Subject: Six-axis collaborative arm for teaching benches

Hello,

We make training rigs and sell them through dealers to colleges and small laboratories. They keep asking for a desktop six-axis arm that can work beside students. We expect to sell 200 a year for five years.

It must carry 2 kg at 630 mm, measured from the base axis to the flange centre with the tool pointing down. Every joint should reach 160°/s and turn at least 130° each way from its middle position. We need it to repeat within ±0.2 mm. One person carries it, so 10 kg is the limit, and the base must fit a 150 mm square.

Students will lean on it: a 100 N push at the flange must do no damage. It must stop on touching someone, hold its position when power fails, and let us free a trapped hand. The stop circuit should follow ISO 13849-1, category 3. Rooms are at 10 to 30 °C.

Tools fit ISO 9409-1-40-4-M6. Our benches take four M6 bolts from below on a 64 mm square, with two 6 mm pins 64 mm apart on its centre line. The supply is our external 48 V, 430 W unit. Apart from that and the stop button, everything goes inside, including the 85 x 56 mm computer our software runs on (holes on 58 x 49 mm), with its network and USB sockets in reach. Dealers' fixtures need six inputs and six outputs at 24 V. No cable may hang outside the arm.

Dealers should be able to change a joint's electronics with hand tools.

We are a machining shop with two fitters. An arm may cost us €5,000 to make, and we have €60,000 for tooling in all.

Regards,
Head of Product

The designer's answer:

**1. What the reach asks of each joint**

Links of 280 and 250 mm and a 98 mm wrist add up to 628 mm. The wrist stands 110 mm to the side, so with the tool down the flange centre is √(628² + 110²) = 638 mm from the base axis.

The shoulder (J2) is the hardest case. With the wrist turned to its worst, the payload's lever is 656 mm: 2 × 9.81 × 0.656 = 12.9 N m. The arm's own weight brings the total to an estimated 29.7 N m. In the same pose the elbow (J3) needs about 14.5 N m and the first wrist joint (J4) 4.3 N m.

**2. Links side by side, so that the arm folds**

Two 69 mm wide links in one plane, folded 130°, would overlap for the first 34.5 / tan 25° = 74 mm from the elbow. A fork long enough to clear that adds length and weight. So the upper arm runs 129 mm beside the base axis and the forearm returns at 2 mm, over the column. The elbow then turns ±150°. The price is an off-centre arm: upright, its mass centre lies about 51 mm from the axis.

The shoulder axis stands 220 mm above the bench. With J2 at 130° the elbow reaches 280 × cos 50° + 35 = 215 mm below that axis; at a height of 210 mm it would meet a wide bench at about 129°.

**3. Two joint sizes, three of each**

±0.2 mm at 628 mm is 0.3 mrad, about one arc minute. A planetary gearbox with three arc minutes of play already loses 0.5 mm. Strain wave gears at 100:1 have practically none, and they leave a hollow centre.

| | J1 to J3 | J4 to J6 |
|---|---|---|
| Motor × ratio × efficiency | 0.42 × 100 × 0.8 = 34 N m | 0.1 × 100 × 0.8 = 8 N m |
| Gear rated / joint peak | 31 / 49 N m | 5 / 11 N m |
| Most needed | 29.7 N m | 4.3 N m |
| Brake through the gear | 0.45 × 100 = 45 N m | 0.08 × 100 = 8 N m |

At 160°/s the motors turn at 2,670 rpm. The large one makes 0.42 / 4.4 = 0.095 N m/A, so its back-voltage is about 27 V of the 48 V available.

One size throughout would be simpler. But the large joint's bought parts weigh 0.72 kg against 0.31 kg, and three more would take the arm from 8.8 to over 10 kg. The cost aim rules out six torque sensors, so contact is sensed from motor current.

**4. Where a hard push should slip**

At full reach 100 N puts about 66 N m on J1 or J2. When closed, the large brake slips at 45 to 56 N m. The cup's six M5 screws, at about 10 kN each, hold 6 × 10,000 × 0.15 × 0.0095 = 86 N m, so the brake gives way first. The small brake slips at 8 to 10 N m, against about 14 N m for its cup screws.

**5. A machined frame under thin skins**

Cast load-bearing links would need dies of their own, and the shells already take the tooling money. Milled 6061-T6 carries the load instead, and 2 mm plastic shells only cover it.

The upper arm sees most twist with the elbow square: 100 N × 0.376 m = 38 N m. Its spine is a 44 x 32 mm channel with 2.5 mm walls, closed by a bonded and screwed 2 mm lid. Closing it makes the section about 200 times stiffer in torsion than the open channel, ribs and ends left out. Over 225 mm it twists 37,600 × 225 / (26,000 × 110,700) = 2.9 mrad, or 1.1 mm at the flange.

The shoulder bracket's 7 mm ring would bend under the same push. Two 14 mm cheeks back it, eight times as stiff for their width, and four of J2's six mounting screws pass through them.

**6. Six wires through the middle**

With all drives in the base, J1 would pass 15 motor wires and some 30 thin ones: about 31 mm² of round wire in a lined bore of 34 mm², tighter than it can be packed. So each joint carries its own drive board, and one harness of six wires, 3.1 mm across, runs from board to board: 48 V, 0 V, brakes, 24 V and a bus pair. In J1 to J5 a fixed-length tube keeps it off the spinning shaft. In all six joints this tube also brings the output angle back to the board.

**7. A base that holds the cabinet**

The Ø126 mm drum holds the computer with a power board above it. A 25 mm fan blows between them: 10 W in an estimated 2.8 m³/h warms the air by 11 K. Two eight-pole terminals serve the twelve signals and their supply. They have their own current-limited converters, so a short in a fixture leaves the robot's 24 V standing.

Four Ø12 mm steel pillars carry J1. If it passes 56 N m, each takes 56 / (4 × 0.0488) = 287 N sideways. Over 56 mm of free height that bends it with 8 N m, or 49 MPa.

Two stop relays in series cut the drives. A button on the port panel lifts the brakes while the motor bridges stay dead, to free a hand.

**8. Where the tooling money goes**

€60,000 over 1,000 arms is €60 each. It goes into six moulds for the large shells: base cover, column sleeve, and a shell and cover for each link. The right-angled knees would need slides in two directions, so they are printed in nylon powder and painted, as are the head parts and the bands.

**Making**

- Turned and milled 6061-T6: pedestal, brackets, hubs, spines, joint housings, end shields, tool flange.
- Turned C45: base plate, pillars, rotor shafts, cup clamps.
- Laser-cut 5052: lids and port panel.
- Stainless tube, sawn and faced to length: cable tubes. Turned acetal: cable bushes.
- Etched and soldered FR4: drive, power and tool boards.
- Moulded PC-ABS: the six large shells, the base cover in V0 grade.
- Printed PA12: small shells, bands, fan duct.
- Bought: gears, motors, bearings, brakes, encoder parts, computer, fan, connectors.

**Assembly and service**

1. Build each gear standing on its output, so that cup and circular spline mesh in plain view.
2. Build the motor; enter its wave generator last, turning the shaft slowly.
3. Add brake, encoder rings, drive board and harness; test the joint on the bench.
4. Build the base, then add bracket, links, wrist and head, plugging the harness on the way.
5. For service, a cap or link cover bares each drive board from J2 to J6. J1's is reached from below, with the base plate off. A slot in the board lets it slip off the harness.

**Check against the brief**

| Target | Verdict |
|---|---|
| 2 kg at 630 mm | Reach met, 638 mm. Torque not shown: J2's estimated 29.7 N m is only 4% under the gear's rated 31, so the arm's weights and mass centres must be worked out before release; a load centred well beyond the flange must be lighter at full reach |
| 160°/s | Met by estimate, with about 27 V of back-voltage out of 48 V |
| 130° each way | Met, 150° at the elbow, more elsewhere; above a wide bench J2 has about 131°, where the elbow meets the top |
| ±0.2 mm | To be tested |
| 10 kg | Met, 8.8 kg |
| 150 mm square | Met, 126 x 125 mm with terminals |
| 100 N push | To be tested. A slipping large brake can pass 56 N m, more than the joint's 49 N m peak; this and the output bearings' tilting load must be confirmed with the makers |
| Stop on contact | To be tested |
| Hold without power | Met, 45 N m against 29.7 and 8 against 4.3 |
| Free a trapped hand | Not shown with the supply on: the button lifts all six brakes together, so the arm can sink onto the hand. Its speed and force against the shorted motors, and a release joint by joint, have to be worked out; missed without the supply, since the release needs it |
| Category 3 | To be tested: laid out for it, not yet assessed |
| 10 to 30 °C | To be tested |
| 48 V, 430 W | Met by estimate when lifting at full speed: 4 A, 192 W, plus at most about 150 W for electronics and brakes. Short peaks are to be tested |
| Flange, bench, computer, 6 + 6 signals | Met |
| No outside cable | Met for the arm's own harness, which runs inside. Missed for a powered tool: its lead runs outside from the head's socket to the flange, across J6. Either the flange gets a socket fed through J6's tube, or the buyer must be asked to allow this lead |
| Dealer service | Met for drive boards; encoder rings, brakes and gears are bench work, with the harness drawn out |
| 200 a year with two fitters | To be tested on the first batch |
| €5,000 and €60,000 | Not costed: prices for bought parts, machining and moulds have to be added up before release. They decide the absence of torque sensors, the milled frame and the six moulds |

The arm needs its bench bolts: upright it stands alone, with its mass centre just 60 − 51 = 9 mm inside the plate's edge, but reaching out it would tip. So it is delivered folded, with J2 at 120° and the elbow on a block 220 − 280 × cos 60° − 35 = 45 mm high, which comes in the box and goes back under the elbow before the bolts come out; the block isn't in the model yet. Plate and block then stand on either side of the mass centre. Keeping an unbolted arm from being driven is still missed.

**Next steps**

The model below has neither of these yet, and both hold up its release.

1. Add a switch that keeps the drives dead until a bench bolt closes it; how far the benches' bolts come through the 10 mm plate, and how the switch joins the stop circuit, have to be worked out.
2. Add a battery in the base to feed the brake release and the drive boards, which switch the brakes, without the supply; its size and room have to be worked out.

design.py (build123d, millimetres) builds the pieces and their assembly, and ends with product, the parts list, where each made piece names the folder of its shop programs. Its other words: bodies: what moves as one, the first standing still; joins: how the copies of a body hold; joints: a tree, each at 0 in the pose drawn; couples: gears, screws, belts and cables; cables: drawn only; order: each copy with the way it comes from, and how far; show: about six seconds of the product at work; stands: false if it is held, hung or bolted down; mounted: what a wall, door or bench holds; yearly: how many are made in a year; spec: the ratings, loads, sizes and flows of such a product; drives: what moves each axis; tools: tool points with their payload; unit: two parts of one bought reducer or screw. Part 1 of 3:

FILE: design.py
"""Six-axis desktop collaborative arm, 2 kg payload, 630 reach: white shells over an aluminium frame with six strain wave joints."""

import math
from functools import cache
from typing import NamedTuple

from build123d import *


# ---------------------------------------------------------------- axes and pose
SHOULDER_HEIGHT = 220  # the elbow clears a wide bench with J2 at 130 degrees
UPPER_LENGTH = 280
FORE_LENGTH = 250
WRIST_OFFSET = 110  # J5 behind J1
WRIST_LENGTH = 98  # J4 to J6
FLANGE_REACH = 79  # J5 to the tool face
UPPER_Y = 129  # middle plane of the upper arm
FORE_Y = 2  # middle plane of the forearm
UPPER_ANGLE = 45.5  # from +X toward +Z
FORE_ANGLE = 144

# ---------------------------------------------------------------- skin
WALL = 2
DRAFT = math.tan(math.radians(0.6))  # on base, column and barrels
SEAM = 0.3  # shadow gap between shells
BAND_WIDTH = 7.5
BAND_COAT = 0.2  # off each side of a band, for the primer and paint on it and on the shell that turns past it
ELBOW_D = 67.5
ELBOW_SEAM_Y = 39.5  # forearm's side of the elbow band
WRIST_SEAM_Y = 62  # forearm's side of the J4 band
LINK_BLEND = 7.5
KNEE_BLEND = 4
LIP_HEIGHT = 2
TAB_WIDTH, CAP_TAB_WIDTH = 4.4, 7
TAB_THICK = 4.6
TAPPING_PILOT, TAPPING_L = 1.7, 8  # for 2.2 thread-forming screws
COVER_SCREW_Z, COVER_SCREW_TILT = 6, 14  # above a link's seam, and square to the skin there
CAP_PLANE = Plane((-0.5, 0, 0.5), z_dir=(-1, 0, 1))  # takes the outer corner off a knee
BASE_D = 126
BASE_HEIGHT = 85
BASE_SHOULDER = 82  # where side and sloping top would meet
BASE_RADIUS = 15
BASE_WALL = 2.5
BASE_BACK = 50  # flat round the ports
WINDOW_WIDTH, WINDOW_HEIGHT = 65, 73  # opening for the port panel
VENT_W, VENT_PITCH = 3, 4.6
INLET, OUTLET = (1, 4, 23.5, 5, 22), (-1, 20, 45, 6, 30)  # side, y and z of the middle, slots and their height
FLARE_D = 77
FLARE_HEIGHT = 9
COLUMN_FLANGE_D, COLUMN_PCD = 88, 83
COLUMN_ROOT = WALL / 2  # radius between the sleeve and its flange
HEAD_BACK = 42.5  # from the J5 axis
HEAD_CAP = 3.5
HEAD_LIP = 8
HEAD_EDGE = 2.5
HEAD_FRONT = 35  # seam to the front sleeve
SLEEVE_SCREW_X = 47
LIGHT = 21
LED_PITCH, LED_CELL, LED_CELL_DEPTH = 3.6, 2, 0.3
MARK_W, MARK_L, MARK_DEPTH = 3, 8, 0.6  # the groove across a seam that marks a joint's zero

# ---------------------------------------------------------------- frame
EDGE = 0.3  # lead-in on turned corners
SLIP = 0.03  # off a pilot's diameter
SNUG = 0.01  # off the pilots that centre a gear
BOND = 0.04  # play for retaining compound
DOWEL_PLAY = 0.02
TIGHT = 0.01  # on bearing seats
FLOAT = 0.01  # round the rotor bearings' outer rings, which slide in by hand
SHIM, END_FLOAT = 0.3, 0.03  # the rotor runs between two shoulders; the shim is picked to leave this play
O_CORD, O_SEAT = 1, 0.8  # face seals, inside the tie screws
REGISTER = 1.2  # depth of the recess that centres a link on its output ring
PLATE_D, PLATE_T = 120.6, 10
TOE = 2.5  # the plate stays round under the ports, so that the upright arm stands alone
BENCH_PITCH, BENCH_M, BENCH_DOWEL = 64, 6, 6.02  # square of the four M6 bench bolts, and distance of the two dowel holes
PILLAR_D, PILLAR_M, PILLAR_THREAD = 12, 5, 16
PILLAR_SEAT, PILLAR_SINK = 12.1, 1.5
CROSS_HOLE, FOOT_HOLE = 10, 8  # depths of the radial tapped holes, from the skin
PILLARS = [(x, y) for x in (-43, 43) for y in (-23, 23)]
PEDESTAL_D, PEDESTAL_Z, PEDESTAL_T = 114, 66, 7
PANEL_Y, PANEL_T = 45.3, 2
PANEL_SCREWS = [(x, z) for z in (TOE + 4, PEDESTAL_Z + PEDESTAL_T / 2) for x in (-20, 20)]
SPINE_T, SPINE_DEPTH = 16, 32  # under the screws at its two ends, and the box between them without its lid
BOX_ROOT, BOX_TIP = 22, 33  # the box's ends, from the two axes; the first is the radius of the well round the hub's screws
SPINE_END, SPINE_RIB, POCKETS, POCKET_R = 6, 3, 3, 6
LID_SCREW_IN, LID_THREAD, LID_ACCESS = 4, 7, 7
POST_X, POST_D = 52, 7  # the outer two of a link shell's three posts, from the axes
SADDLE_T, SADDLE_FORK, GUSSET_L = 1, 7, 16
HUB_D, HUB_BORE, HUB_SPIGOT, HUB_SPIGOT_L, HUB_SINK = 48, 9, 24, 4, 3
FLANGE_D, FLANGE_SKIRT = 58, 4
FLANGE_PCD, FLANGE_THREAD, FLANGE_SINK, FLANGE_SEAT = 18, 6, 6.2, 2.7  # the flange's own screws are sunk under the floor of its recess
TOOL_PCD, TOOL_BOSS, TOOL_RECESS, TOOL_M, TOOL_DOWEL = 40, 50, 25, 6, 6.01  # ISO 9409-1-40-4-M6
TOOL_BOSS_L, TOOL_RECESS_L, TOOL_THREAD, TOOL_DOWEL_L = 8, 6.2, 10.5, 7
BUSH_D, BUSH_L, BUSH_TIGHT = 12, 4, 0.08  # the next link shuts it in
CABLE_WAY, CABLE_WAY_X = (17, 10), -2  # slot through a hub or a bracket's foot, which a finished plug passes
CHEEK_T, CHEEK_Y, CHEEK_CORNER = 14, 21.5, 10  # the shoulder bracket's two cheeks; the output screws' driver passes between them
CRADLE_RIDGE = 3
CLEAR = {2: 2.4, 2.5: 2.9, 3: 3.4, 4: 4.5, 5: 5.5}
SINK = {3: 6, 4: 7.5, 5: 9.5}  # counterbores
CAP_HEADS = {2: (3.8, 1.5), 2.5: (4.5, 2), 3: (5.5, 2.5), 4: (7, 3), 5: (8.5, 4)}  # ISO 4762: head, key

# ---------------------------------------------------------------- electrics
BOARD_T = 1.6
DRIVE_D, DRIVE_BORE, DRIVE_FLAT = 38, 7, 15.5
DRIVE_SLOT, DRIVE_SLOT_TURN = 2, 255  # the harness leaves the board through it, wire by wire
DRIVE_PCD, DRIVE_ANGLES, DRIVE_LIFT = 28, (45, 135, 270), 10
DRIVE_PLUGS = {"in": (11.8, -1, 0), "out": (-8.9, -4.5, 180)}  # x, y and the way its mouth faces
MOTOR_PLUG = (0, 9.3, 90)
BRAKE_PLUG, THERMISTOR_PLUG = (-12.8, -7, 180), (6.2, -13.2, 270)  # under the board's rim, facing outward
DISC_READER, MAGNET_READER = (-9.5, 0), (2.1, -5.9)  # under the board, facing the motor's code disc and the output's magnet
DISC_CHIP, MAGNET_CHIP, DISC_GAP = (5, 0.9), (3, 1), 1.75  # side and height of each; light path to the disc
MOTOR_RING_D, OUTPUT_RING_D, MAGNET_T = 22, 15, 1.5
SHAFT_STUB, RING_LOW, RING_TOP = 3, 4.1, 8.3  # behind the brake: the shaft's end, and both faces of the output's ring
MOTOR_SET_Z, OUTPUT_SET_Z, RING_SET_M = 1.8, 5.6, 2
TUBE_BUSH_L, TUBE_BUSH_TIGHT, TUBE_BUSH_PLAY = 5, 0.06, 0.08  # the play is what is left once it is pressed in
TUBE_WALL, TUBE_EDGE, TUBE_STOP = 0.5, 0.2, 1  # the last is the shoulder in the cup clamp
GRIP_D, GRIP_BORE, GRIP_BARB, GRIP_FLANGE = 8.2, 2.8, 1.2, 0.5  # the harness is 3.1 across
BUS_PLUG, PLUG, SHORT_PLUG = (8.4, 16.6, 2.2), (8.4, 12.6, 2.2), (8.4, 8.6, 2.2)  # mated length, width, height
NARROW_PLUG = (7, 6.8, 2)  # the release button's, of 1.5 pitch, so that its 24 V lead and the switch's 48 V lead cannot be swapped
SMALL_PLUG, IO_PLUG = (5, 4, 2.9), (5, 10, 2.9)
PHASES, THERMISTOR_TURN, LEAD_HOLE, LEAD_SLEEVE = (-3, 0, 3), 290, 1.9, 1.5
CLIP_Z, CLIP_ROOT, CLIP_TIP = 3.6, 36, 64  # the harness over a spine's lid, and its clips from the two axes
CARD_L, CARD_W, CARD_LIFT = 85, 56, 5
CARD_HOLES = [(x, y) for x in (-39, 19) for y in (-24.5, 24.5)]  # Raspberry Pi pattern, 58 x 49
CARD_PORTS = [(-19, 14, 16), (-1, 14, 16), (17.75, 16, 13.5)]  # two USB stacks and RJ45: y, width, height
CARD_HEADER = (-10, 24.5)
POWER_L, POWER_W, POWER_T, POWER_LIFT = 93, 72, 2.4, 18
TERMINAL, TERMINAL_X, TERMINAL_YS = (24, 29.4, 7.8), 35.5, (-15.6, 15.6)
ARM_PLUG = (-12, -31, 270)
POWER_PLUGS = {"supply": (4, 13.5, 0), "stop": (4, -23.5, 0)}
SWITCH_PLUG, RELEASE_PLUG = (4, 0.5, 0), (4, -10.5, 0)
RESISTOR_PLUG, FAN_PLUG = (-2, -30.5, 180), (25, -31.5, 180)  # under the board
SOCKET_Z, SUPPLY_X, SWITCH_X, RELEASE_X, STOP_X = 56, -21, -4.5, 7.5, 23.5
RELEASE_M = 7
SWITCH_CUT = (13.5, 8.5)
RESISTOR_AT, RESISTOR_T, RESISTOR_LEADS, RESISTOR_REACH = (-38, 10), 5, (-5.1, 5.1), 18.5  # TO-247; the last is from its screw to its leads' ends
FAN, FAN_T, FAN_PITCH, FAN_BORE, FAN_HUB, FAN_STRUT = 25, 10, 20, 22.6, 14, 1.8
DUCT_X, DUCT_FOOT, DUCT_FOOT_T = 51.5, 16.5, 3  # the fan's seat, and the duct's screws to each side of it
BUTTON, BUTTON_DEPTH = 24, 12
PIN_PITCH, PIN, PIN_L, PIN_GRIP, HEADER_T = 2.54, 0.64, 6, 0.04, 2.5
BUTTON_HEADERS = {"signals": (-10.2, 7, 5), "supply": (10.2, 4.5, 4)}  # first pin, and pins
BUTTON_PINS = [(x, y - k * PIN_PITCH) for x, y, count in BUTTON_HEADERS.values() for k in range(count)]
TOOL_POST_TOP = WALL + BUTTON_DEPTH + HEADER_T + 0.2  # the board seats on its posts, not on the button
TOOL_BOARD_D, TOOL_BOARD_TOP = 46, 12
TOOL_POSTS = [(-17, 0), (17, 0)]
TOOL_BUS_PLUG, TOOL_IO_PLUG = (0, -10, 90), (0, 7.5, 270)
TOOL_SOCKET_X, TOOL_SOCKET_Z, TOOL_SOCKET_WALL = -21, 26.7, 1.5


class Size:
    """One size of joint. Heights run along its axis from the mounting face toward the output"""

    def __init__(self, **sizes):
        self.__dict__.update(sizes)
        self.stack_z = self.winding_z + self.winding
        self.stack_top = self.stack_z + self.stack
        self.front_z = self.stack_top + self.winding + 1  # front rotor bearing
        self.spline_z = self.front_z + self.front_wall
        self.spline_top = self.spline_z + self.spline_w
        self.rim_z = self.spline_z + 3  # end of the motor housing
        self.shaft_top = self.spline_top + self.cam_hub_l
        self.cup_top = self.spline_top + self.cup_l
        self.clamp_z = self.cup_top - self.boss_t - self.clamp_t
        self.clamp_top = self.length - BUSH_L - 0.5
        self.tube_top = self.clamp_top - TUBE_STOP
        self.race_z = self.cup_top + 0.5
        self.race_top = self.race_z + self.race_w
        self.tie_z = self.race_top - self.m
        self.roller_z = self.race_z + self.roller_rise
        self.o_seat_d = self.o_ring + 2.2 * O_CORD
        self.brake_back = -self.pilot_l - self.brake_l
        self.through_spline = self.tie_pcd == self.spline_pcd  # the tie screws clamp the circular spline too


LARGE = Size(
    name="Large", length=82, case_d=63, motor_d=63, m=3, tie_pcd=54, tie_n=12, tie_l=45, mount_pcd=56, mount_depth=11,
    pilot_d=49, pilot_l=2, shield_t=5, spigot_l=1.5, front_wall=7.5, dowel=3, dowel_l=8, lead_r=22.2, lead_d=1.4,
    stator_d=50, stack=14, winding=4, winding_z=8, stator_bore=35, air_gap=0.6, rotor_bore=26, slots=18, poles=20,
    ball_bore=17, ball_d=26, ball_w=5, ball_shoulder=19.9, shaft_d=15, shaft_bore=9.5, tube_d=8, tube_bush_d=10, set_m=3, shim_bore=23,
    spline_d=60, spline_w=6.5, spline_pcd=54, teeth_d=43.2, cup_l=21.4, cam_hub_d=22, cam_hub_l=4.6,
    boss_d=27.2, boss_t=3, boss_bore=11, boss_pcd=19, cup_m=5, cup_screw_l=12, clamp_d=32, clamp_t=3, cup_room=46, o_ring=46.5,
    race_d=60, race_w=13, ring_d=42, roller=3.8, roller_rise=3.6, out_pcd=35, out_m=4, out_n=6, out_turn=30, out_depth=8, dowel_turn=180,
    brake_d=41, brake_l=17, brake_t=1.5, brake_pcd=35, brake_m=2.5, brake_screw_l=16,
    skin_d=69, face=11, bracket_wall=7, root=2, foot=43, foot_t=6, horn=20, stub=40, barrel=82.5, cap_screw=(-11, -15.5), foot_screw_z=-34, foot_screw_turn=60,
    rated=31, peak=49,
)
SMALL = Size(
    name="Small", length=59, case_d=53, motor_d=51, m=2.5, tie_pcd=45, tie_n=6, tie_l=30, mount_pcd=45, mount_depth=9.5,
    pilot_d=39, pilot_l=1.5, shield_t=3.5, spigot_l=1, front_wall=5.4, dowel=2.5, dowel_l=6, lead_r=17.4, lead_d=1.2,
    stator_d=40, stack=8, winding=3.6, winding_z=5.2, stator_bore=25.5, air_gap=0.4, rotor_bore=17, slots=12, poles=14,
    ball_bore=12, ball_d=18, ball_w=4, ball_shoulder=14, shaft_d=10, shaft_bore=6.7, tube_d=6, tube_bush_d=7, set_m=2, shim_bore=16,
    spline_d=40, spline_w=5, spline_pcd=35, teeth_d=28, cup_l=17.2, cam_hub_d=15, cam_hub_l=3.6,
    boss_d=17.5, boss_t=2, boss_bore=8, boss_pcd=12.5, cup_m=2.5, cup_screw_l=8, clamp_d=19, clamp_t=2, cup_room=36, o_ring=37,
    race_d=50, race_w=8, ring_d=35, roller=2.5, roller_rise=2.5, out_pcd=28, out_m=3, out_n=4, out_turn=0, out_depth=5, dowel_turn=135,
    brake_d=32, brake_l=10, brake_t=1, brake_pcd=27, brake_m=2, brake_screw_l=10,
    skin_d=59, face=8, bracket_wall=4.8, root=0, foot=31, foot_t=2, horn=18, stub=39, barrel=51, cap_screw=(-9, -13.5), foot_screw_z=-27, foot_screw_turn=62,
    rated=5, peak=11,
)
RATIO = 100
SPEED = 160
SHAFT_FLAT = 0.5
RACE_SEAT = 4  # depth of the output bearing in the gear housing
CUP_RELIEF = 0.6  # in the output ring, behind the flexspline's diaphragm
SHIELD_SINK, SHIELD_SINK_D = 2.2, 4.2
SPLINE_SCREW_L, SPLINE_WEB, SPLINE_HEAD_PLAY = 10, 8.5, 0.3  # the small circular spline is screwed to a web in its gear housing
CAM_RELIEF = 0.4  # in the small motor housing, behind the gear
MOUNT_DOWEL_TURN = 150
SHOULDER_BAND, ELBOW_BAND, WRIST_BAND = (LARGE.skin_d, LARGE.race_d), (ELBOW_D, LARGE.case_d - 0.2), (SMALL.skin_d, SMALL.case_d)  # outside, and what it rides on


class End(NamedTuple):
    """One end of a long link: its barrel's mouth and height over the middle plane, and half the link's depth there."""

    mouth: float
    barrel: float
    deep: float

    @property
    def radius(self):
        return self.mouth / 2 + self.barrel * DRAFT


class Link(NamedTuple):
    """A long link: X from its own axis to the next, Z toward its barrels. spine_z is the spine's face that carries hub and joint; wall and lid are its box's."""

    name: str
    length: float
    root: End
    tip: End
    size: Size
    spine_z: float
    spine_w: float
    wall: float
    lid: float

    @property
    def lid_z(self):
        """The outside of the lid."""
        return self.spine_z - SPINE_DEPTH - self.lid


UPPER = Link("Upper arm", UPPER_LENGTH, End(LARGE.skin_d, UPPER_Y - LARGE.barrel - BAND_WIDTH - 2 * SEAM, 29.5),
             End(ELBOW_D, UPPER_Y - ELBOW_SEAM_Y - BAND_WIDTH - 2 * SEAM, 29.5), LARGE, 16, 44, 2.5, 2)
FORE = Link("Forearm", FORE_LENGTH, End(ELBOW_D, ELBOW_SEAM_Y - FORE_Y, 29), End(SMALL.skin_d, WRIST_SEAM_Y - FORE_Y, 28), SMALL, 18, 36, 2, 1.5)


def slope(degrees):
    return Vector(math.cos(math.radians(degrees)), 0, math.sin(math.radians(degrees)))


def frame(origin, x, z):
    return Plane(origin, x_dir=x, z_dir=z).location


X, Y, Z = Vector(1, 0, 0), Vector(0, 1, 0), Vector(0, 0, 1)
FLIP = Rot(180, 0, 0)
SHOULDER_AT = SHOULDER_HEIGHT * Z
ELBOW_AT = SHOULDER_AT + UPPER_LENGTH * slope(UPPER_ANGLE)
WRIST_AT = ELBOW_AT + FORE_LENGTH * slope(FORE_ANGLE) + WRIST_OFFSET * Y

# A knee's frame stands where two axes cross: Z along the one that carries it, X along the next.
SHOULDER = frame(SHOULDER_AT, Y, Z)
WRIST = frame(WRIST_AT, Z, Y)
HEAD = frame(WRIST_AT + WRIST_LENGTH * Z, Y, Z)
UPPER_FRAME = frame(SHOULDER_AT + UPPER_Y * Y, slope(UPPER_ANGLE), -Y)
FORE_FRAME = frame(ELBOW_AT + FORE_Y * Y, slope(FORE_ANGLE), Y)
PEDESTAL_TOP = SHOULDER_HEIGHT - LARGE.foot - LARGE.length
DECK = PEDESTAL_Z + PEDESTAL_T
COLUMN_TOP = SHOULDER_HEIGHT - LARGE.stub - BAND_WIDTH - 2 * SEAM
SHOULDER_HUB = UPPER_Y - UPPER.spine_z - LARGE.face - LARGE.length
ELBOW_HUB = UPPER_Y - UPPER.spine_z - LARGE.length - FORE_Y - FORE.spine_z
WRIST_STUB = WRIST_OFFSET - WRIST_SEAM_Y - BAND_WIDTH - 2 * SEAM
FLANGE_T = FLANGE_REACH - SMALL.face - SMALL.length
CARD = frame((0, PANEL_Y - 0.5 - CARD_L / 2, PLATE_T + CARD_LIFT), Y, Z)
POWER = CARD * Pos(0, 0, BOARD_T + POWER_LIFT)
FAN_AT = frame((DUCT_X - FAN_T, *INLET[1:3]), Y, X)  # on its outlet, Z against the air
DUCT_SCREWS = [(DUCT_X + 1, INLET[1] + side * DUCT_FOOT) for side in (-1, 1)]
FAN_SCREWS = [(side * FAN_PITCH / 2, -side * FAN_PITCH / 2) for side in (-1, 1)]
HEAD_REAR = frame((-HEAD_BACK, 0, 0), Y, X)  # in the head's frame: on its back, Z inward, Y up
TOOL_BOARD = HEAD * HEAD_REAR * Pos(0, 0, TOOL_POST_TOP)


def knee_mount(size):
    return frame((size.face, 0, 0), -Z, X)


def link_mount(link):
    return frame((link.length, 0, link.spine_z), -X, Z)


class Joint(NamedTuple):
    """mount: its mounting face. turned: the same origin, clocked with the link that it moves. limits: from the pose as drawn."""

    name: str
    size: Size
    on: str
    moves: str
    mount: Location
    turned: Location
    limits: tuple

    @property
    def rear(self):
        """On the back of the end shield, Z away from the motor."""
        return self.mount * Pos(0, 0, -self.size.pilot_l) * FLIP

    @property
    def board(self):
        return self.rear * Pos(0, 0, self.size.brake_l + DRIVE_LIFT)

    @property
    def output(self):
        return self.turned * Pos(0, 0, self.size.length)


def either_way(middle, swing):
    return middle - swing, middle + swing


JOINTS = J1, J2, J3, J4, J5, J6 = [
    Joint("J1", LARGE, "base", "shoulder", frame(PEDESTAL_TOP * Z, X, Z), SHOULDER * Pos(0, 0, -LARGE.foot - LARGE.length), either_way(0, 180)),
    Joint("J2", LARGE, "shoulder", "upper arm", SHOULDER * knee_mount(LARGE),
          UPPER_FRAME * Pos(0, 0, UPPER.spine_z + SHOULDER_HUB + LARGE.length) * FLIP, either_way(UPPER_ANGLE - 90, 180)),
    Joint("J3", LARGE, "upper arm", "forearm", UPPER_FRAME * link_mount(UPPER),
          FORE_FRAME * Pos(0, 0, FORE.spine_z + ELBOW_HUB + LARGE.length) * FLIP, either_way(UPPER_ANGLE - FORE_ANGLE, 150)),
    Joint("J4", SMALL, "forearm", "wrist", FORE_FRAME * link_mount(FORE), WRIST * Pos(0, 0, -SMALL.foot - SMALL.length), either_way(90 - FORE_ANGLE, 170)),
    Joint("J5", SMALL, "wrist", "head", WRIST * knee_mount(SMALL), HEAD * Pos(0, 0, -SMALL.foot - SMALL.length), either_way(0, 168)),
    Joint("J6", SMALL, "head", "flange", HEAD * knee_mount(SMALL), HEAD * knee_mount(SMALL) * Rot(0, 0, 180), either_way(0, 174)),
]


# ================================================================ features
def circle(pcd, count, first=0):
    """Evenly spaced points on a bolt circle."""
    turns = [math.radians(first + 360 * k / count) for k in range(count)]
    return [(pcd / 2 * math.cos(t), pcd / 2 * math.sin(t)) for t in turns]


DRIVE_POSTS = [circle(DRIVE_PCD, 1, turn)[0] for turn in DRIVE_ANGLES]


def steps(start, *rounds):
    """Corners (radius, z) of a stepped outline that begins at start; each round is (diameter, the z that it reaches)."""
    corners = []
    for d, end in rounds:
        corners += [(d / 2, start), (d / 2, end)]
        start = end
    return corners


def half_section(outside, inside=None, edge=EDGE):
    """The sketch to revolve about Z, with its outer corners chamfered."""
    corners = outside + (inside or [(0, outside[0][1]), (0, outside[-1][1])])[::-1]
    points = []
    for k, corner in enumerate(corners):
        here = Vector(corner)
        back, ahead = Vector(corners[k - 1]) - here, Vector(corners[(k + 1) % len(corners)]) - here
        if edge and here.X > 0 and ahead.cross(back).Z > 0 and min(back.length, ahead.length) > 2.5 * edge:
            points += [here + back.normalized() * edge, here + ahead.normalized() * edge]
        else:
            points.append(here)
    return Plane.XZ * Face(Wire.make_polygon(points))


def ring(d, bore, low, high, edge=0):
    return half_section(steps(low, (d, high)), steps(low, (bore, high)), edge)


def rods(points, d, start, end, place=Location()):
    """Upright round bars: subtracted they are holes."""
    return [place * Solid.make_cylinder(d / 2, abs(end - start), Plane((x, y, min(start, end)))) for x, y in points]


def radial(radius, z, *turns):
    """Places on a cylinder about Z, each with its own Z pointing outward."""
    return [Rot(0, 0, turn) * Pos(radius, 0, z) * Rot(0, 90, 0) for turn in turns]


def countersinks(places, head, hole, depth):
    """Clearance holes for 90 degree heads whose tops lie at the places."""
    cone = (head - hole) / 2
    outline = [(hole / 2, -depth), (hole / 2, -cone), (head / 2 + 0.5, 0.5)]
    return [place * Rot(0, 0, 90) * Solid.revolve(half_section(outline, edge=0), 360, Axis.Z) for place in places]


def bores(places, d, depth):
    return [rods([(0, 0)], d, 0, -depth, place)[0] for place in places]


def hexagon(across, z):
    return Face(Wire.make_polygon([(x, y, z) for x, y in circle(across / math.cos(math.pi / 6), 6)]))


def block(xs, ys, zs):
    return Solid.make_box(*(abs(b - a) for a, b in (xs, ys, zs)), Plane((min(xs), min(ys), min(zs))))


# ================================================================ skin
# Every shell is lofted through arches. An arch is half an ellipse that spans the width in Y
# at a point of the centre line, and has its crown on the shell's outline in XZ.
ARCH_WEIGHTS = (1, 1 / 3, 1 / 3, 1)
BAY = 45


def arches(centre, half_width, *crowns):
    """One arch, or the three that fan round a corner; crowns are measured from the centre."""
    x, z = centre
    return [[(x, -half_width, z), (x + 2 * u, -half_width, z + 2 * v), (x + 2 * u, half_width, z + 2 * v), (x, half_width, z)] for u, v in crowns]


def bays(first, last):
    """Pairs of arches at even steps from the one to the other."""
    count = math.ceil(math.dist(first[1], last[1]) / BAY)
    between = [[Vector(p) + (Vector(q) - Vector(p)) * k / count for p, q in zip(first, last)] for k in range(count + 1)]
    return list(zip(between, between[1:]))


def loft_arches(sides, mouths):
    """The solid within several rows of arches, straight from one to the next and round at each fan, closed flat at its mouths."""
    faces = [Face(Wire([Edge.make_bezier(*arch, weights=list(ARCH_WEIGHTS)) for arch in a + b])) for a, b in mouths]
    for row in sides:
        for strip in [fan for fan in row if len(fan) == 3] + [bay for a, b in zip(row, row[1:]) for bay in bays(a[-1], b[0])]:
            along = (1, math.sqrt(0.5), 1) if len(strip) == 3 else (1, 1)
            faces.append(Face.make_bezier_surface(strip, [[a * w for w in ARCH_WEIGHTS] for a in along]))
    return Solid(Shell(faces)).fix()


def throat(size, stub, reach, wall):
    """The row of arches from a knee's stub round the inner blend to x = reach."""
    r, blend, way = size.skin_d / 2 - wall, size.skin_d / 2 + KNEE_BLEND, math.copysign(1, reach)
    return [arches((0, -stub - wall), r, (way * r, 0)), arches((0, 0), r, (way * r, -blend), (way * r, -r), (way * blend, -r)), arches((reach + way * wall, 0), r, (0, -r))]


@cache
def knee_skin(size, stub, wall=0):
    """A right-angled knee with a ball corner; with wall, the room inside it."""
    r = size.skin_d / 2 - wall
    outer = [arches((0, -stub - wall), r, (-r, 0)), arches((0, 0), r, (-r, 0), (-r, r), (0, r)), arches((size.barrel + wall, 0), r, (0, r))]
    inner = throat(size, stub, size.barrel, wall)
    return loft_arches([outer, inner], [(outer[0], inner[0]), (outer[-1], inner[-1])])


def head_skin(wall=0):
    """A tube on a blended neck."""
    r, back = SMALL.skin_d / 2 - wall, HEAD_CAP + SEAM - HEAD_BACK
    top = [arches((x, 0), r, (0, r)) for x in (back - wall, 0, HEAD_FRONT + wall)]
    rear, front = throat(SMALL, SMALL.stub, back, wall), throat(SMALL, SMALL.stub, HEAD_FRONT, wall)
    return loft_arches([top, rear, front], [(rear[0], front[0]), (top[0], rear[-1]), (top[-1], front[-1])])


@cache
def link_skin(link, wall=0, past=0):
    """An oval tube with domed ends that turns up into a barrel at each; past lengthens the barrels."""
    outer, inner = [], []
    for x, way, end in ((0, 1, link.root), (link.length, -1, link.tip)):
        r, deep, top = end.radius - wall, end.deep - wall, end.barrel + past
        mouth, blend = r - top * DRAFT, end.deep + LINK_BLEND
        dome = [(-way * r, 0), (-way * r, -deep), (0, -deep)]
        corner = [(way * (r - blend * DRAFT), blend), (way * (r - deep * DRAFT), deep), (way * (end.radius + LINK_BLEND), deep)]
        outer += [arches((x, top), mouth, (-way * mouth, 0)), arches((x, 0), r, *dome[::way])][::way]
        inner += [arches((x, top), mouth, (way * mouth, 0)), arches((x, 0), r, *corner[::way])][::way]
    return loft_arches([outer, inner], [(outer[0], inner[0]), (outer[-1], inner[-1])])


def link_outline(link, inset, z):
    a, b, far = link.root.radius - inset, link.tip.radius - inset, link.length
    with BuildSketch(Plane.XY.offset(z)) as outline:
        with BuildLine():
            ThreePointArc((0, a), (-a, 0), (0, -a))
            Line((0, -a), (far, -b))
            ThreePointArc((far, -b), (far + b, 0), (far, b))
            Line((far, b), (0, a))
        make_face()
    return outline.sketch


def spine_pockets(link):
    """From and to, along a spine, of its pockets."""
    first, last = BOX_ROOT + SPINE_END, link.length - BOX_TIP - SPINE_END
    pitch = (last - first + SPINE_RIB) / POCKETS
    return [(first + k * pitch, first + (k + 1) * pitch - SPINE_RIB) for k in range(POCKETS)]


def link_posts(link):
    """The shell is screwed to the floor of each pocket."""
    return [(x, 0) for x in (POST_X, link.length / 2, link.length - POST_X)]


def cover_screws(link):
    """Four places on a link's narrow sides, just above the seam."""
    places = []
    for x in (0.2 * link.length, 0.8 * link.length):
        half = link.root.radius + (link.tip.radius - link.root.radius) * x / link.length
        places += [Pos(x, 0, 0) * place * Rot(0, -COVER_SCREW_TILT, 0) for place in radial(half - 0.85, COVER_SCREW_Z, 90, 270)]
    return places


def cap_screws(size):
    x, z = size.cap_screw
    turn = math.degrees(math.acos(2 * x / size.skin_d))
    return radial(size.skin_d / 2 - 0.1, z, turn, -turn)


def foot_screws(size):
    return radial(size.skin_d / 2 - 0.1, size.foot_screw_z, size.foot_screw_turn, -size.foot_screw_turn)


HEAD_CAP_SCREWS = radial(SMALL.skin_d / 2 - 0.1, HEAD_CAP + HEAD_LIP / 2, 233, 307)
SLEEVE_SCREWS = radial(SMALL.skin_d / 2 - 0.1, SLEEVE_SCREW_X - SMALL.face, 90, 270)
RIM_SCREWS = radial(BASE_D / 2 - 0.15, PLATE_T / 2, 0, 180)
PANEL_PLACES = [Pos(x, 0, 0) * radial(PANEL_Y + PANEL_T, z, 90)[0] for x, z in PANEL_SCREWS]
COLUMN_SCREWS = circle(COLUMN_PCD, 4, 45)
SUNK_M2, SUNK_M3, SUNK_TAPPING = (4.48, 2.4), (6.72, 3.4), (4.2, 2.4)  # head and clearance hole


def base_skin(wall=0):
    """The drum, flat at the back; with wall, the room inside it."""
    r = BASE_D / 2 - wall
    with BuildPart() as drum:
        with BuildSketch(Plane.XZ) as side:
            Polygon((0, -wall), (r + wall * DRAFT, -wall), (r - BASE_SHOULDER * DRAFT, BASE_SHOULDER - wall),
                    (FLARE_D / 2, BASE_HEIGHT - wall), (0, BASE_HEIGHT - wall), align=None)
            fillet(side.vertices().sort_by(Axis.X)[-2], BASE_RADIUS - wall)
        revolve(axis=Axis.Z)
        split(bisect_by=Plane((0, BASE_BACK + BASE_HEIGHT * DRAFT - wall, 0), z_dir=(0, -1, -DRAFT)))
    return drum.part


def port_window():
    with BuildSketch(Plane.XZ.offset(-PANEL_Y)) as window:
        half = WINDOW_WIDTH / 2
        Polygon((-half - 1, -1), (half + 1, -1), (half, WINDOW_HEIGHT), (-half, WINDOW_HEIGHT), align=None)
        fillet(window.vertices().group_by(Axis.Y)[-1], 6)
    return window.sketch


def toe_notch():
    half = math.sqrt(PLATE_D ** 2 / 4 - (BASE_BACK - BASE_WALL) ** 2)
    with BuildSketch(Plane.XZ.offset(BASE_WALL - BASE_BACK)) as notch:
        Polygon((-half - 0.2, -1), (half + 0.2, -1), (half, TOE + SEAM), (-half, TOE + SEAM), align=None)
    return notch.sketch


def port_opening():
    """Window and toe notch, through the flat back."""
    with BuildPart() as opening:
        for outline in (port_window(), toe_notch()):
            extrude(outline, amount=10, dir=Y)
    return opening.part


def vents(side, y, z, count, height):
    """A row of slots, drafted toward the side to which their slide draws."""
    with BuildPart() as slots:
        with BuildSketch(Plane((side * BASE_D / 2, y, z), x_dir=Y, z_dir=-side * X)):
            with GridLocations(VENT_PITCH, 0, count, 1):
                SlotOverall(height, VENT_W, rotation=90)
        extrude(amount=15, taper=1.5)
    return slots.part


def make_base_cover(drilled=True):
    with BuildPart() as cover:
        add(base_skin())
        add(base_skin(BASE_WALL), mode=Mode.SUBTRACT)
        add(rods([(0, 0)], FLARE_D + 2 * SEAM, DECK, BASE_HEIGHT + 1), mode=Mode.SUBTRACT)
        add(port_opening(), mode=Mode.SUBTRACT)
        add([vents(*INLET), vents(*OUTLET)], mode=Mode.SUBTRACT)
        if drilled:
            add(countersinks(RIM_SCREWS, *SUNK_M3, 4), mode=Mode.SUBTRACT)
    return cover.part


def make_column_sleeve():
    top, foot, flare_top = LARGE.skin_d / 2, FLARE_D / 2, BASE_HEIGHT + FLARE_HEIGHT
    waist, skirt = top + (COLUMN_TOP - flare_top) * DRAFT, foot + (BASE_HEIGHT - DECK) * DRAFT
    with BuildPart() as sleeve:
        with BuildSketch(Plane.XZ) as side:
            with BuildLine():
                Polyline((waist, flare_top), (top, COLUMN_TOP), (top - WALL, COLUMN_TOP), (waist - WALL, flare_top))
                TangentArc((waist - WALL, flare_top), (foot - WALL, BASE_HEIGHT - 1), tangent=(DRAFT, -1))
                Polyline((foot - WALL, BASE_HEIGHT - 1), (skirt - WALL, DECK), (COLUMN_FLANGE_D / 2, DECK), (COLUMN_FLANGE_D / 2, DECK + WALL),
                         (skirt, DECK + WALL), (foot, BASE_HEIGHT))
                TangentArc((waist, flare_top), (foot, BASE_HEIGHT), tangent=(DRAFT, -1))
            make_face()
            for level, radius in ((1, COLUMN_ROOT), (0, COLUMN_ROOT + WALL)):  # over and under the flange's root, so that the wall stays even
                fillet(side.vertices().group_by(Axis.Y)[level].sort_by(Axis.X)[0], radius)
        revolve(axis=Axis.Z)
        add(rods(COLUMN_SCREWS, CLEAR[2], DECK, DECK + WALL), mode=Mode.SUBTRACT)
    return sleeve.part


def zero_mark(d, seam):
    """On the -X side of a skin of that diameter, across the seam at that height."""
    with BuildSketch(Plane.YZ.offset(-d / 2)) as mark:
        with Locations((0, seam - 1)):
            SlotOverall(MARK_L, MARK_W, rotation=90)
    return mark.sketch


def make_band(d, bore, marked=False):
    """The ring in a joint's turning gap; its rib rides on the metal beneath."""
    top = BAND_WIDTH - BAND_COAT
    with BuildPart() as band:
        revolve(half_section(steps(BAND_COAT, (d, top)), steps(BAND_COAT, (bore + 0.4, 2.4), (d - 2 * WALL, top))), Axis.Z)
        if marked:
            extrude(zero_mark(d, BAND_WIDTH + SEAM), amount=MARK_DEPTH, both=True, mode=Mode.SUBTRACT)
    return band.part


def make_knee_shell(size, stub):
    room = size.skin_d - 2 * WALL
    with BuildPart() as shell:
        add(knee_skin(size, stub))
        add(knee_skin(size, stub, WALL), mode=Mode.SUBTRACT)
        split(bisect_by=CAP_PLANE, keep=Keep.BOTTOM)
        add(foot_pads(size))
        add(countersinks(foot_screws(size), *SUNK_M2, 4), mode=Mode.SUBTRACT)
        add(countersinks(cap_screws(size), *SUNK_TAPPING, 4), mode=Mode.SUBTRACT)
        extrude(zero_mark(size.skin_d, -stub), amount=MARK_DEPTH, both=True, mode=Mode.SUBTRACT)
        collar = ring(room + 1, size.case_d + 0.4, size.barrel - 8, size.barrel - 5, EDGE)  # centres the barrel on the gear housing
        revolve(Rot(0, 90, 0) * collar, Axis.X)
    return shell.part


def foot_pads(size):
    """Pads that bring a shell's wall down to its bracket, at the screws."""
    with BuildPart() as pads:
        revolve(ring(size.skin_d - WALL, size.case_d + 0.2, size.foot_screw_z - 4, size.foot_screw_z + 4), Axis.Z)
        add(Compound(bores(foot_screws(size), 7, 6)), mode=Mode.INTERSECT)
    return pads.part


def cap_tabs(size):
    room, (x, z) = size.skin_d - 2 * WALL, size.cap_screw
    with BuildPart() as tabs:
        revolve(half_section(steps(z - 3.5, (room - 0.2, x + 6), (room + WALL, -0.5)), steps(z - 3.5, (room - 0.2 - 2 * TAB_THICK, -0.5)), 0), Axis.Z)
        add(block((x - CAP_TAB_WIDTH / 2 + 1, x + CAP_TAB_WIDTH / 2 + 1), (-room, room), (-room, 0)), mode=Mode.INTERSECT)
    return tabs.part


def make_knee_cap(size, stub):
    with BuildPart() as cap:
        split(knee_skin(size, stub), bisect_by=CAP_PLANE.offset(SEAM), mode=Mode.ADD)
        split(knee_skin(size, stub, 0.8), bisect_by=CAP_PLANE, mode=Mode.ADD)  # seats behind the shadow gap
        add(knee_skin(size, stub, WALL), mode=Mode.SUBTRACT)
        add(cap_tabs(size))
        add(bores([place * Pos(0, 0, -1) for place in cap_screws(size)], TAPPING_PILOT, TAPPING_L), mode=Mode.SUBTRACT)
    return cap.part


def shell_posts(link, d, root_d, skin):
    """Drafted rounds from the spine to that far under the shell's crown."""
    return [Solid.make_cone(d / 2, root_d / 2, link.tip.deep - skin - link.spine_z, Plane((x, y, link.spine_z))) for x, y in link_posts(link)]


def shell_ribs(link):
    """At each post a saddle that forks over the spine, and a gusset along the link."""
    ribs, crown, low = [], link.root.deep, link.spine_z - SADDLE_FORK

    def wedge(x, *sections):
        return Solid.make_loft([Wire.make_rect(length, width, Plane((x, 0, z))) for length, width, z in sections])

    for x, _ in link_posts(link):
        saddle = wedge(x, (SADDLE_T, LARGE.skin_d, low), (SADDLE_T + 0.4, LARGE.skin_d, crown))
        fork = wedge(x, (POST_D, link.spine_w + 0.4, low - 1), (POST_D, link.spine_w + 0.2, link.spine_z))
        gusset = wedge(x, (POST_D - 1, SADDLE_T, link.spine_z + 0.5), (GUSSET_L, SADDLE_T + 0.3, link.tip.deep - 1))
        ribs += [(saddle & link_skin(link, 1.5)) - fork, gusset]
    return ribs


def make_link_shell(link, drilled=True):
    with BuildPart() as shell:
        add(link_skin(link))
        add(link_skin(link, WALL, 1), mode=Mode.SUBTRACT)
        split(bisect_by=Plane.XY.offset(SEAM / 2))
        extrude(link_outline(link, 1, LIP_HEIGHT), amount=-LIP_HEIGHT, mode=Mode.SUBTRACT)  # rebate for the cover's lip
        add(shell_posts(link, POST_D - 0.4, POST_D, 0.7))
        add(shell_ribs(link))
        add(shell_posts(link, 2.4, 2.15, WALL), mode=Mode.SUBTRACT)
        if drilled:
            add(countersinks(cover_screws(link), *SUNK_TAPPING, 3), mode=Mode.SUBTRACT)
    return shell.part


def cover_tabs(link):
    """Drafted tabs that stand up from the cover's wall and lie against the inside of the shell."""
    tabs, top, reach = [], COVER_SCREW_Z + 3, TAB_THICK + WALL
    for place in cover_screws(link):
        x, y, _ = place.position
        post = Solid.make_loft([Wire.make_rect(TAB_WIDTH + grow, 2 * reach + grow, Plane((x, y, z))) for z, grow in ((top, 0), (top - 30, 1))])
        tabs += [(post & link_skin(link, WALL + 0.1)).split(Plane.XY.offset(-1)), (post & link_skin(link, 1.5)).split(Plane.XY.offset(LIP_HEIGHT), Keep.BOTTOM)]
    return tabs


def make_link_cover(link, drilled=True):
    with BuildPart() as cover:
        split(link_skin(link), bisect_by=Plane.XY.offset(-SEAM / 2), keep=Keep.BOTTOM, mode=Mode.ADD)
        extrude(link_outline(link, 1.08, LIP_HEIGHT), amount=-LIP_HEIGHT - 1)
        add(link_skin(link, WALL, 1), mode=Mode.SUBTRACT)
        add(cover_tabs(link))
        if drilled:
            add(bores(cover_screws(link), TAPPING_PILOT, TAPPING_L), mode=Mode.SUBTRACT)
    return cover.part


def make_head_shell():
    socket = [(TOOL_SOCKET_X, 0)]
    with BuildPart() as shell:
        add(head_skin())
        add(head_skin(WALL), mode=Mode.SUBTRACT)
        add(foot_pads(SMALL))
        add(rods(socket, 14, TOOL_SOCKET_Z - TOOL_SOCKET_WALL, SMALL.skin_d / 2 - 1.2))  # recess of the tool socket
        add(rods(socket, 11.5, TOOL_SOCKET_Z, SMALL.skin_d), mode=Mode.SUBTRACT)
        add(rods(socket, 8.3, 0, SMALL.skin_d), mode=Mode.SUBTRACT)
        add(countersinks(foot_screws(SMALL), *SUNK_M2, 4), mode=Mode.SUBTRACT)
        add(countersinks([HEAD_REAR * place for place in HEAD_CAP_SCREWS], *SUNK_TAPPING, 4), mode=Mode.SUBTRACT)
    return shell.part


def make_head_cap():
    lip = SMALL.skin_d - 2 * WALL - 0.3
    top = HEAD_CAP + HEAD_LIP
    with BuildPart() as cap:
        outside = steps(0, (SMALL.skin_d, HEAD_CAP), (SMALL.skin_d - 1.6, HEAD_CAP + SEAM), (lip, top))
        revolve(half_section(outside, steps(0, (0, WALL), (lip - 2 * TAB_THICK, top)), 0), Axis.Z)
        fillet(cap.faces().sort_by(Axis.Z)[0].edges(), HEAD_EDGE)
        chamfer(cap.faces().sort_by(Axis.Z)[-1].outer_wire().edges(), 0.5)
        with BuildSketch():
            RectangleRounded(LIGHT + 0.4, LIGHT + 0.4, 1.7)
        extrude(amount=WALL, mode=Mode.SUBTRACT)
        with BuildSketch(Plane.XY.offset(WALL)):  # pocket of the LED button
            RectangleRounded(BUTTON + 3, BUTTON + 3, 4)
            RectangleRounded(BUTTON + 0.5, BUTTON + 0.5, 3, mode=Mode.SUBTRACT)
        extrude(amount=4)
        add(rods(TOOL_POSTS, 5.5, WALL, TOOL_POST_TOP))
        add(rods(TOOL_POSTS, TAPPING_PILOT, TOOL_POST_TOP - 6.5, TOOL_POST_TOP), mode=Mode.SUBTRACT)
        add(bores(HEAD_CAP_SCREWS, TAPPING_PILOT, TAPPING_L), mode=Mode.SUBTRACT)
    return cap.part


def make_head_sleeve():
    """Covers the J6 gear"""
    start, end, screw = HEAD_FRONT + SEAM - SMALL.face, SMALL.length - FLANGE_SKIRT - 0.5, SLEEVE_SCREW_X - SMALL.face
    room, seat = SMALL.skin_d - 2 * WALL, SMALL.case_d + 0.25
    with BuildPart() as sleeve:
        revolve(half_section(steps(start, (SMALL.skin_d, end)), steps(start, (room, screw - 4), (seat, screw + 4), (room, end - 5), (seat, end))), Axis.Z)
        add(countersinks(SLEEVE_SCREWS, *SUNK_M2, 4), mode=Mode.SUBTRACT)
    return sleeve.part


# ================================================================ frame
def mount_screws(size):
    return circle(size.mount_pcd, 6)


def mount_dowel(size):
    return circle(size.mount_pcd, 1, MOUNT_DOWEL_TURN)


def output_screws(size):
    return circle(size.out_pcd, size.out_n, size.out_turn)


def output_dowel(size):
    return circle(size.out_pcd, 1, size.dowel_turn)


def shield_screws(size):
    return circle(size.mount_pcd, 2, 30)


def brake_screws(size):
    return circle(size.brake_pcd, 3, 90)


def lead_holes(size):
    return [(x, size.lead_r) for x in PHASES] + circle(2 * size.lead_r, 1, THERMISTOR_TURN)


FLANGE_SCREWS = circle(FLANGE_PCD, 6, 30)


def cable_way(x=0, z=0):
    with BuildSketch(Plane((x, 0, z))) as slot:
        SlotOverall(*CABLE_WAY, rotation=90)
    return slot.sketch


def dowel_holes(size, points, z, way, place=Location()):
    """Reamed holes for the half of a dowel that stands out of the mating face."""
    return rods(points, size.dowel + DOWEL_PLAY, z, z + way * (size.dowel_l / 2 + 1), place)


def make_base_plate():
    half = BENCH_PITCH / 2
    with BuildPart() as plate:
        revolve(half_section(steps(0, (PLATE_D, PLATE_T)), edge=0.5), Axis.Z)
        add(block((-PLATE_D, PLATE_D), (PANEL_Y, PLATE_D), (TOE, PLATE_T)), mode=Mode.SUBTRACT)
        add(rods([(x, y) for x in (-half, half) for y in (-half, half)], BENCH_M, 0, PLATE_T), mode=Mode.SUBTRACT)
        add(rods([(0, -half), (0, half)], BENCH_DOWEL, 0, PLATE_T), mode=Mode.SUBTRACT)
        add(rods(PILLARS, CLEAR[PILLAR_M], 0, PLATE_T), mode=Mode.SUBTRACT)
        add(rods(PILLARS, SINK[PILLAR_M], 0, PILLAR_M + 0.5), mode=Mode.SUBTRACT)
        add(rods(PILLARS, PILLAR_SEAT, PLATE_T - PILLAR_SINK, PLATE_T), mode=Mode.SUBTRACT)
        add(rods(CARD_HOLES, 2.5, -CARD_LIFT - PLATE_T, -CARD_LIFT, CARD), mode=Mode.SUBTRACT)
        add(rods([RESISTOR_AT], 3, 0, PLATE_T) + rods(DUCT_SCREWS, 2.5, 0, PLATE_T), mode=Mode.SUBTRACT)
        add(bores(RIM_SCREWS + PANEL_PLACES[:2], 3, CROSS_HOLE), mode=Mode.SUBTRACT)
    return plate.part


PILLAR_L = PEDESTAL_Z - PLATE_T + 2 * PILLAR_SINK

def make_pillar():
    with BuildPart() as pillar:
        revolve(half_section(steps(0, (PILLAR_D, PILLAR_L))), Axis.Z)
        add(rods([(0, 0)], PILLAR_M, 0, PILLAR_THREAD) + rods([(0, 0)], PILLAR_M, PILLAR_L - PILLAR_THREAD, PILLAR_L), mode=Mode.SUBTRACT)
    return pillar.part


def make_pedestal():
    seat = PEDESTAL_TOP - SPINE_T
    with BuildPart() as pedestal:
        outside = steps(PEDESTAL_Z, (PEDESTAL_D, DECK), (LARGE.motor_d + 7, seat + 4), (LARGE.motor_d, PEDESTAL_TOP))  # a collar round the wide bore, under the sleeve's flare
        revolve(half_section(outside, steps(PEDESTAL_Z, (LARGE.motor_d, seat), (LARGE.pilot_d, PEDESTAL_TOP))), Axis.Z)
        split(bisect_by=Plane.XZ.offset(-PANEL_Y))
        add(rods(mount_screws(LARGE), CLEAR[LARGE.m], -SPINE_T, 0, J1.mount), mode=Mode.SUBTRACT)
        add(dowel_holes(LARGE, mount_dowel(LARGE), 0, -1, J1.mount), mode=Mode.SUBTRACT)
        add(rods(PILLARS, CLEAR[PILLAR_M], PEDESTAL_Z, DECK), mode=Mode.SUBTRACT)
        add(rods(PILLARS, PILLAR_SEAT, PEDESTAL_Z, PEDESTAL_Z + PILLAR_SINK), mode=Mode.SUBTRACT)
        add(rods(COLUMN_SCREWS, 2, PEDESTAL_Z, DECK), mode=Mode.SUBTRACT)
        add(bores(PANEL_PLACES[2:], 3, CROSS_HOLE), mode=Mode.SUBTRACT)
    return pedestal.part


def panel_sketch():
    """The port panel as seen from inside the base: X across, Y up."""
    card_top = PLATE_T + CARD_LIFT + BOARD_T
    with BuildSketch() as panel:
        with Locations((0, TOE + SEAM)):
            Rectangle(WINDOW_WIDTH + 4, WINDOW_HEIGHT + 1 - TOE - SEAM, align=(Align.CENTER, Align.MIN))
        fillet(panel.vertices().group_by(Axis.Y)[-1], 6)
        fillet(panel.vertices().group_by(Axis.Y)[0], 1)
        for y, width, height in CARD_PORTS:
            with Locations((-y, card_top + height / 2)):
                Rectangle(width + 0.8, height + 0.8, mode=Mode.SUBTRACT)
        with Locations((0, card_top + POWER_LIFT + POWER_T + TERMINAL[2] / 2)):
            Rectangle(2 * TERMINAL_YS[1] + TERMINAL[1] + 0.8, TERMINAL[2] + 0.8, mode=Mode.SUBTRACT)
        for x, d in ((SUPPLY_X, 16.2), (STOP_X, 12.2), (RELEASE_X, RELEASE_M + 0.2)):
            with Locations((x, SOCKET_Z)):
                Circle(d / 2, mode=Mode.SUBTRACT)
        with Locations((SWITCH_X, SOCKET_Z)):
            Rectangle(*SWITCH_CUT, rotation=90, mode=Mode.SUBTRACT)
        with Locations(*PANEL_SCREWS):
            Circle(CLEAR[3] / 2, mode=Mode.SUBTRACT)
        with Locations((0, PLATE_T + 2.5)), GridLocations(15, 0, 4, 1):  # vents
            Rectangle(11, 2.4, mode=Mode.SUBTRACT)
    return panel.sketch


def make_port_panel():
    with BuildPart() as panel:
        extrude(panel_sketch(), amount=PANEL_T)
    return panel.part


def make_fan_duct():
    """Carries the fan and closes it off against the base cover's inlet, so that it draws only outside air."""
    _, y, z, *_ = INLET
    with BuildPart() as duct:
        add(rods([(0, 0)], PLATE_D - 1, PLATE_T, 2 * z - PLATE_T))
        add(block((DUCT_X, PLATE_D), (y - FAN / 2 - 1, y + FAN / 2 + 1), (0, BASE_HEIGHT)), mode=Mode.INTERSECT)
        with BuildSketch(Plane.XY.offset(PLATE_T)):
            with Locations((DUCT_X + 1, y)):
                SlotCenterToCenter(2 * DUCT_FOOT, 6.4, rotation=90)
            with Locations((DUCT_X, y)):
                Rectangle(FAN_T, FAN + 1, align=(Align.MAX, Align.CENTER), mode=Mode.SUBTRACT)
        extrude(amount=DUCT_FOOT_T)
        add(rods([(0, 0)], FAN_BORE, FAN_T, 2 * FAN_T, FAN_AT) + rods(FAN_SCREWS, TAPPING_PILOT, FAN_T, 2 * FAN_T, FAN_AT), mode=Mode.SUBTRACT)
        add(rods(DUCT_SCREWS, CLEAR[2.5], PLATE_T, PLATE_T + DUCT_FOOT_T), mode=Mode.SUBTRACT)
    return duct.part


def bracket_blank(size):
    low, top = -size.foot - REGISTER, size.case_d / 2 + 0.5
    return half_section(steps(low, (size.case_d, top)), steps(low, (size.ring_d, -size.foot), (0, top)))


def cradle_radius(size):
    return size.motor_d / 2 + max(size.root, 0.4)


def cradle_outline(size):
    """What is cleared on each side of a bracket's ring, seen along the next joint's axis."""
    with BuildSketch() as outline:
        with Locations((0, -size.horn)):
            Rectangle(2 * size.case_d, size.case_d, align=(Align.CENTER, Align.MIN))
        Circle(cradle_radius(size))
        if size.root:
            fillet(outline.vertices().sort_by_distance((0, 0, 0))[:2], CRADLE_RIDGE)
    return outline.sketch


def channel_outline(size):
    """Between the cheeks."""
    with BuildSketch() as outline:
        Circle(cradle_radius(size))
        Rectangle(2 * size.case_d, size.case_d, align=(Align.CENTER, Align.MIN))
        Rectangle(2 * CHEEK_Y, 3 * size.case_d, mode=Mode.INTERSECT)
        fillet(outline.vertices().group_by(Axis.Y)[0], CHEEK_CORNER)
    return outline.sketch


def recess(size, outline, floor, side):
    """The room from the plane x = floor out to one side, with the root radius round its floor."""
    with BuildPart() as room:
        extrude(Plane.YZ.offset(floor) * outline, amount=size.case_d, dir=side * X)
        if size.root:
            fillet(room.faces().sort_by(Axis((0, 0, 0), side * X))[0].edges(), size.root)
    return room.part


def cheek_screws(through=True):
    """Those of J2's mounting screws that pass the cheeks, or the two between them."""
    return [(x, y) for x, y in mount_screws(LARGE) if (abs(y) > CHEEK_Y) == through]


def make_bracket(size):
    """A round foot on one joint's output, with a ring that carries the next joint square to it. At the shoulder two cheeks brace the ring."""
    mount, far, back = knee_mount(size), size.case_d, size.face - size.bracket_wall
    thick = CHEEK_T if size is LARGE else size.bracket_wall
    with BuildPart() as bracket:
        revolve(bracket_blank(size), Axis.Z)
        add(recess(size, cradle_outline(size), size.face, 1), mode=Mode.SUBTRACT)
        add(recess(size, cradle_outline(size), size.face - thick, -1), mode=Mode.SUBTRACT)
        if size is LARGE:
            add(recess(size, channel_outline(size), back, -1), mode=Mode.SUBTRACT)
        with BuildSketch(Plane.YZ):  # rounds the top of the ring
            Rectangle(2 * far, far, align=(Align.CENTER, Align.MIN))
            Circle(size.case_d / 2, mode=Mode.SUBTRACT)
        extrude(amount=far, both=True, mode=Mode.SUBTRACT)
        add(rods([(0, 0)], size.pilot_d, -thick, 0, mount), mode=Mode.SUBTRACT)
        chamfer(bracket.edges().filter_by(GeomType.CIRCLE).filter_by(lambda e: abs(2 * e.radius - size.pilot_d) < 0.01).sort_by(Axis.X)[-1], EDGE)
        add(rods(mount_screws(size), CLEAR[size.m], -thick, 0, mount), mode=Mode.SUBTRACT)
        add(rods(mount_dowel(size), size.dowel + DOWEL_PLAY, -size.bracket_wall, 0, mount), mode=Mode.SUBTRACT)
        add(rods(output_screws(size), CLEAR[size.out_m], -size.foot, -size.horn), mode=Mode.SUBTRACT)
        add(rods(output_screws(size), SINK[size.out_m], size.foot_t - size.foot, -size.horn), mode=Mode.SUBTRACT)
        extrude(cable_way(CABLE_WAY_X, -size.foot), amount=size.foot - size.horn, mode=Mode.SUBTRACT)
        add(dowel_holes(size, output_dowel(size), -size.foot, 1), mode=Mode.SUBTRACT)
        add(bores(foot_screws(size), 2, FOOT_HOLE), mode=Mode.SUBTRACT)
    return bracket.part


def hub_blank(length):
    top = length + HUB_SPIGOT_L
    return half_section(steps(-REGISTER, (HUB_D, length), (HUB_SPIGOT - SLIP, top)), steps(-REGISTER, (LARGE.ring_d, 0), (HUB_BORE, top)))


def make_hub(length):
    """Stands between a large joint's output ring and a spine."""
    with BuildPart() as hub:
        revolve(hub_blank(length), Axis.Z)
        extrude(cable_way(), amount=length + HUB_SPIGOT_L, mode=Mode.SUBTRACT)
        add(rods(output_screws(LARGE), CLEAR[LARGE.out_m], 0, length), mode=Mode.SUBTRACT)
        add(dowel_holes(LARGE, output_dowel(LARGE), 0, 1), mode=Mode.SUBTRACT)
        add(rods(circle(LARGE.out_pcd, 1), LARGE.dowel - TIGHT, length - LARGE.dowel_l / 2 - 1, length), mode=Mode.SUBTRACT)
    return hub.part


def spine_outline(link):
    with BuildSketch() as outline:
        Rectangle(link.length, link.spine_w, align=(Align.MIN, Align.CENTER))
        Circle(HUB_D / 2 + 1)
        with Locations((link.length, 0)):
            Circle(link.size.case_d / 2)
        fillet(outline.vertices().filter_by(lambda v: abs(abs(v.Y) - link.spine_w / 2) < 0.01), 10)
    return outline.sketch


def lid_screws(link):
    """Two in each end wall and rib of the box."""
    pockets, y = spine_pockets(link), link.spine_w / 2 - LID_SCREW_IN
    walls = [pockets[0][0] - SPINE_RIB / 2, *(end + SPINE_RIB / 2 for _, end in pockets)]
    return [(x, side * y) for x in walls for side in (-1, 1)]


def make_spine(link):
    """Its top face, z = 0, carries the hub at one end and the next joint at the other. Between them it is a deep channel, which the lid closes to a box."""
    size, mount = link.size, Pos(0, 0, -link.spine_z) * link_mount(link)
    with BuildPart() as spine:
        extrude(spine_outline(link), amount=-SPINE_DEPTH)
        add(block((link.length - BOX_TIP, link.length + BOX_TIP), (-BOX_TIP, BOX_TIP), (-SPINE_DEPTH, -SPINE_T)), mode=Mode.SUBTRACT)
        add(rods([(0, 0)], 2 * BOX_ROOT, -SPINE_DEPTH, -SPINE_T), mode=Mode.SUBTRACT)
        add(rods([(0, 0)], HUB_SPIGOT, -SPINE_T, 0) + rods([(link.length, 0)], size.pilot_d, -SPINE_T, 0), mode=Mode.SUBTRACT)
        chamfer([wire.edge() for wire in spine.faces().sort_by(Axis.Z)[-1].inner_wires()], EDGE)
        with BuildSketch(Plane.XY.offset(-SPINE_DEPTH)):
            for start, end in spine_pockets(link):
                with Locations(((start + end) / 2, 0)):
                    RectangleRounded(end - start, link.spine_w - 2 * link.wall, POCKET_R)
        extrude(amount=SPINE_DEPTH - link.wall, mode=Mode.SUBTRACT)
        add(rods(output_screws(LARGE), CLEAR[LARGE.out_m], -SPINE_T, 0), mode=Mode.SUBTRACT)
        add(rods(output_screws(LARGE), SINK[LARGE.out_m], -SPINE_T, HUB_SINK - SPINE_T), mode=Mode.SUBTRACT)
        add(rods(mount_screws(size), CLEAR[size.m], -SPINE_T, 0, mount), mode=Mode.SUBTRACT)
        add(rods(link_posts(link), CLEAR[3], -link.wall, 0), mode=Mode.SUBTRACT)
        add(rods(lid_screws(link), 3, -SPINE_DEPTH, LID_THREAD - SPINE_DEPTH), mode=Mode.SUBTRACT)
        add(dowel_holes(LARGE, circle(LARGE.out_pcd, 1), 0, -1) + dowel_holes(size, mount_dowel(size), 0, -1, mount), mode=Mode.SUBTRACT)
    return spine.part


def lid_sketch(link):
    with BuildSketch() as lid:
        with Locations((BOX_ROOT, 0)):
            RectangleRounded(link.length - BOX_TIP - BOX_ROOT, link.spine_w, 2, align=(Align.MIN, Align.CENTER))
        with Locations(*lid_screws(link)):
            Circle(CLEAR[3] / 2, mode=Mode.SUBTRACT)
        with Locations(*link_posts(link)):  # for the shell's screws and their driver
            Circle(LID_ACCESS / 2, mode=Mode.SUBTRACT)
    return lid.sketch


def make_spine_lid(link):
    """Bonded with epoxy all round, and screwed."""
    with BuildPart() as lid:
        extrude(lid_sketch(link), amount=link.lid)
    return lid.part


def flange_blank():
    outside = steps(-FLANGE_SKIRT, (FLANGE_D, FLANGE_T - TOOL_BOSS_L), (TOOL_BOSS - 0.02, FLANGE_T))
    return half_section(outside, steps(-FLANGE_SKIRT, (SMALL.race_d + 1.5, -REGISTER), (SMALL.ring_d, 0), (0, FLANGE_T - TOOL_RECESS_L), (TOOL_RECESS, FLANGE_T)))
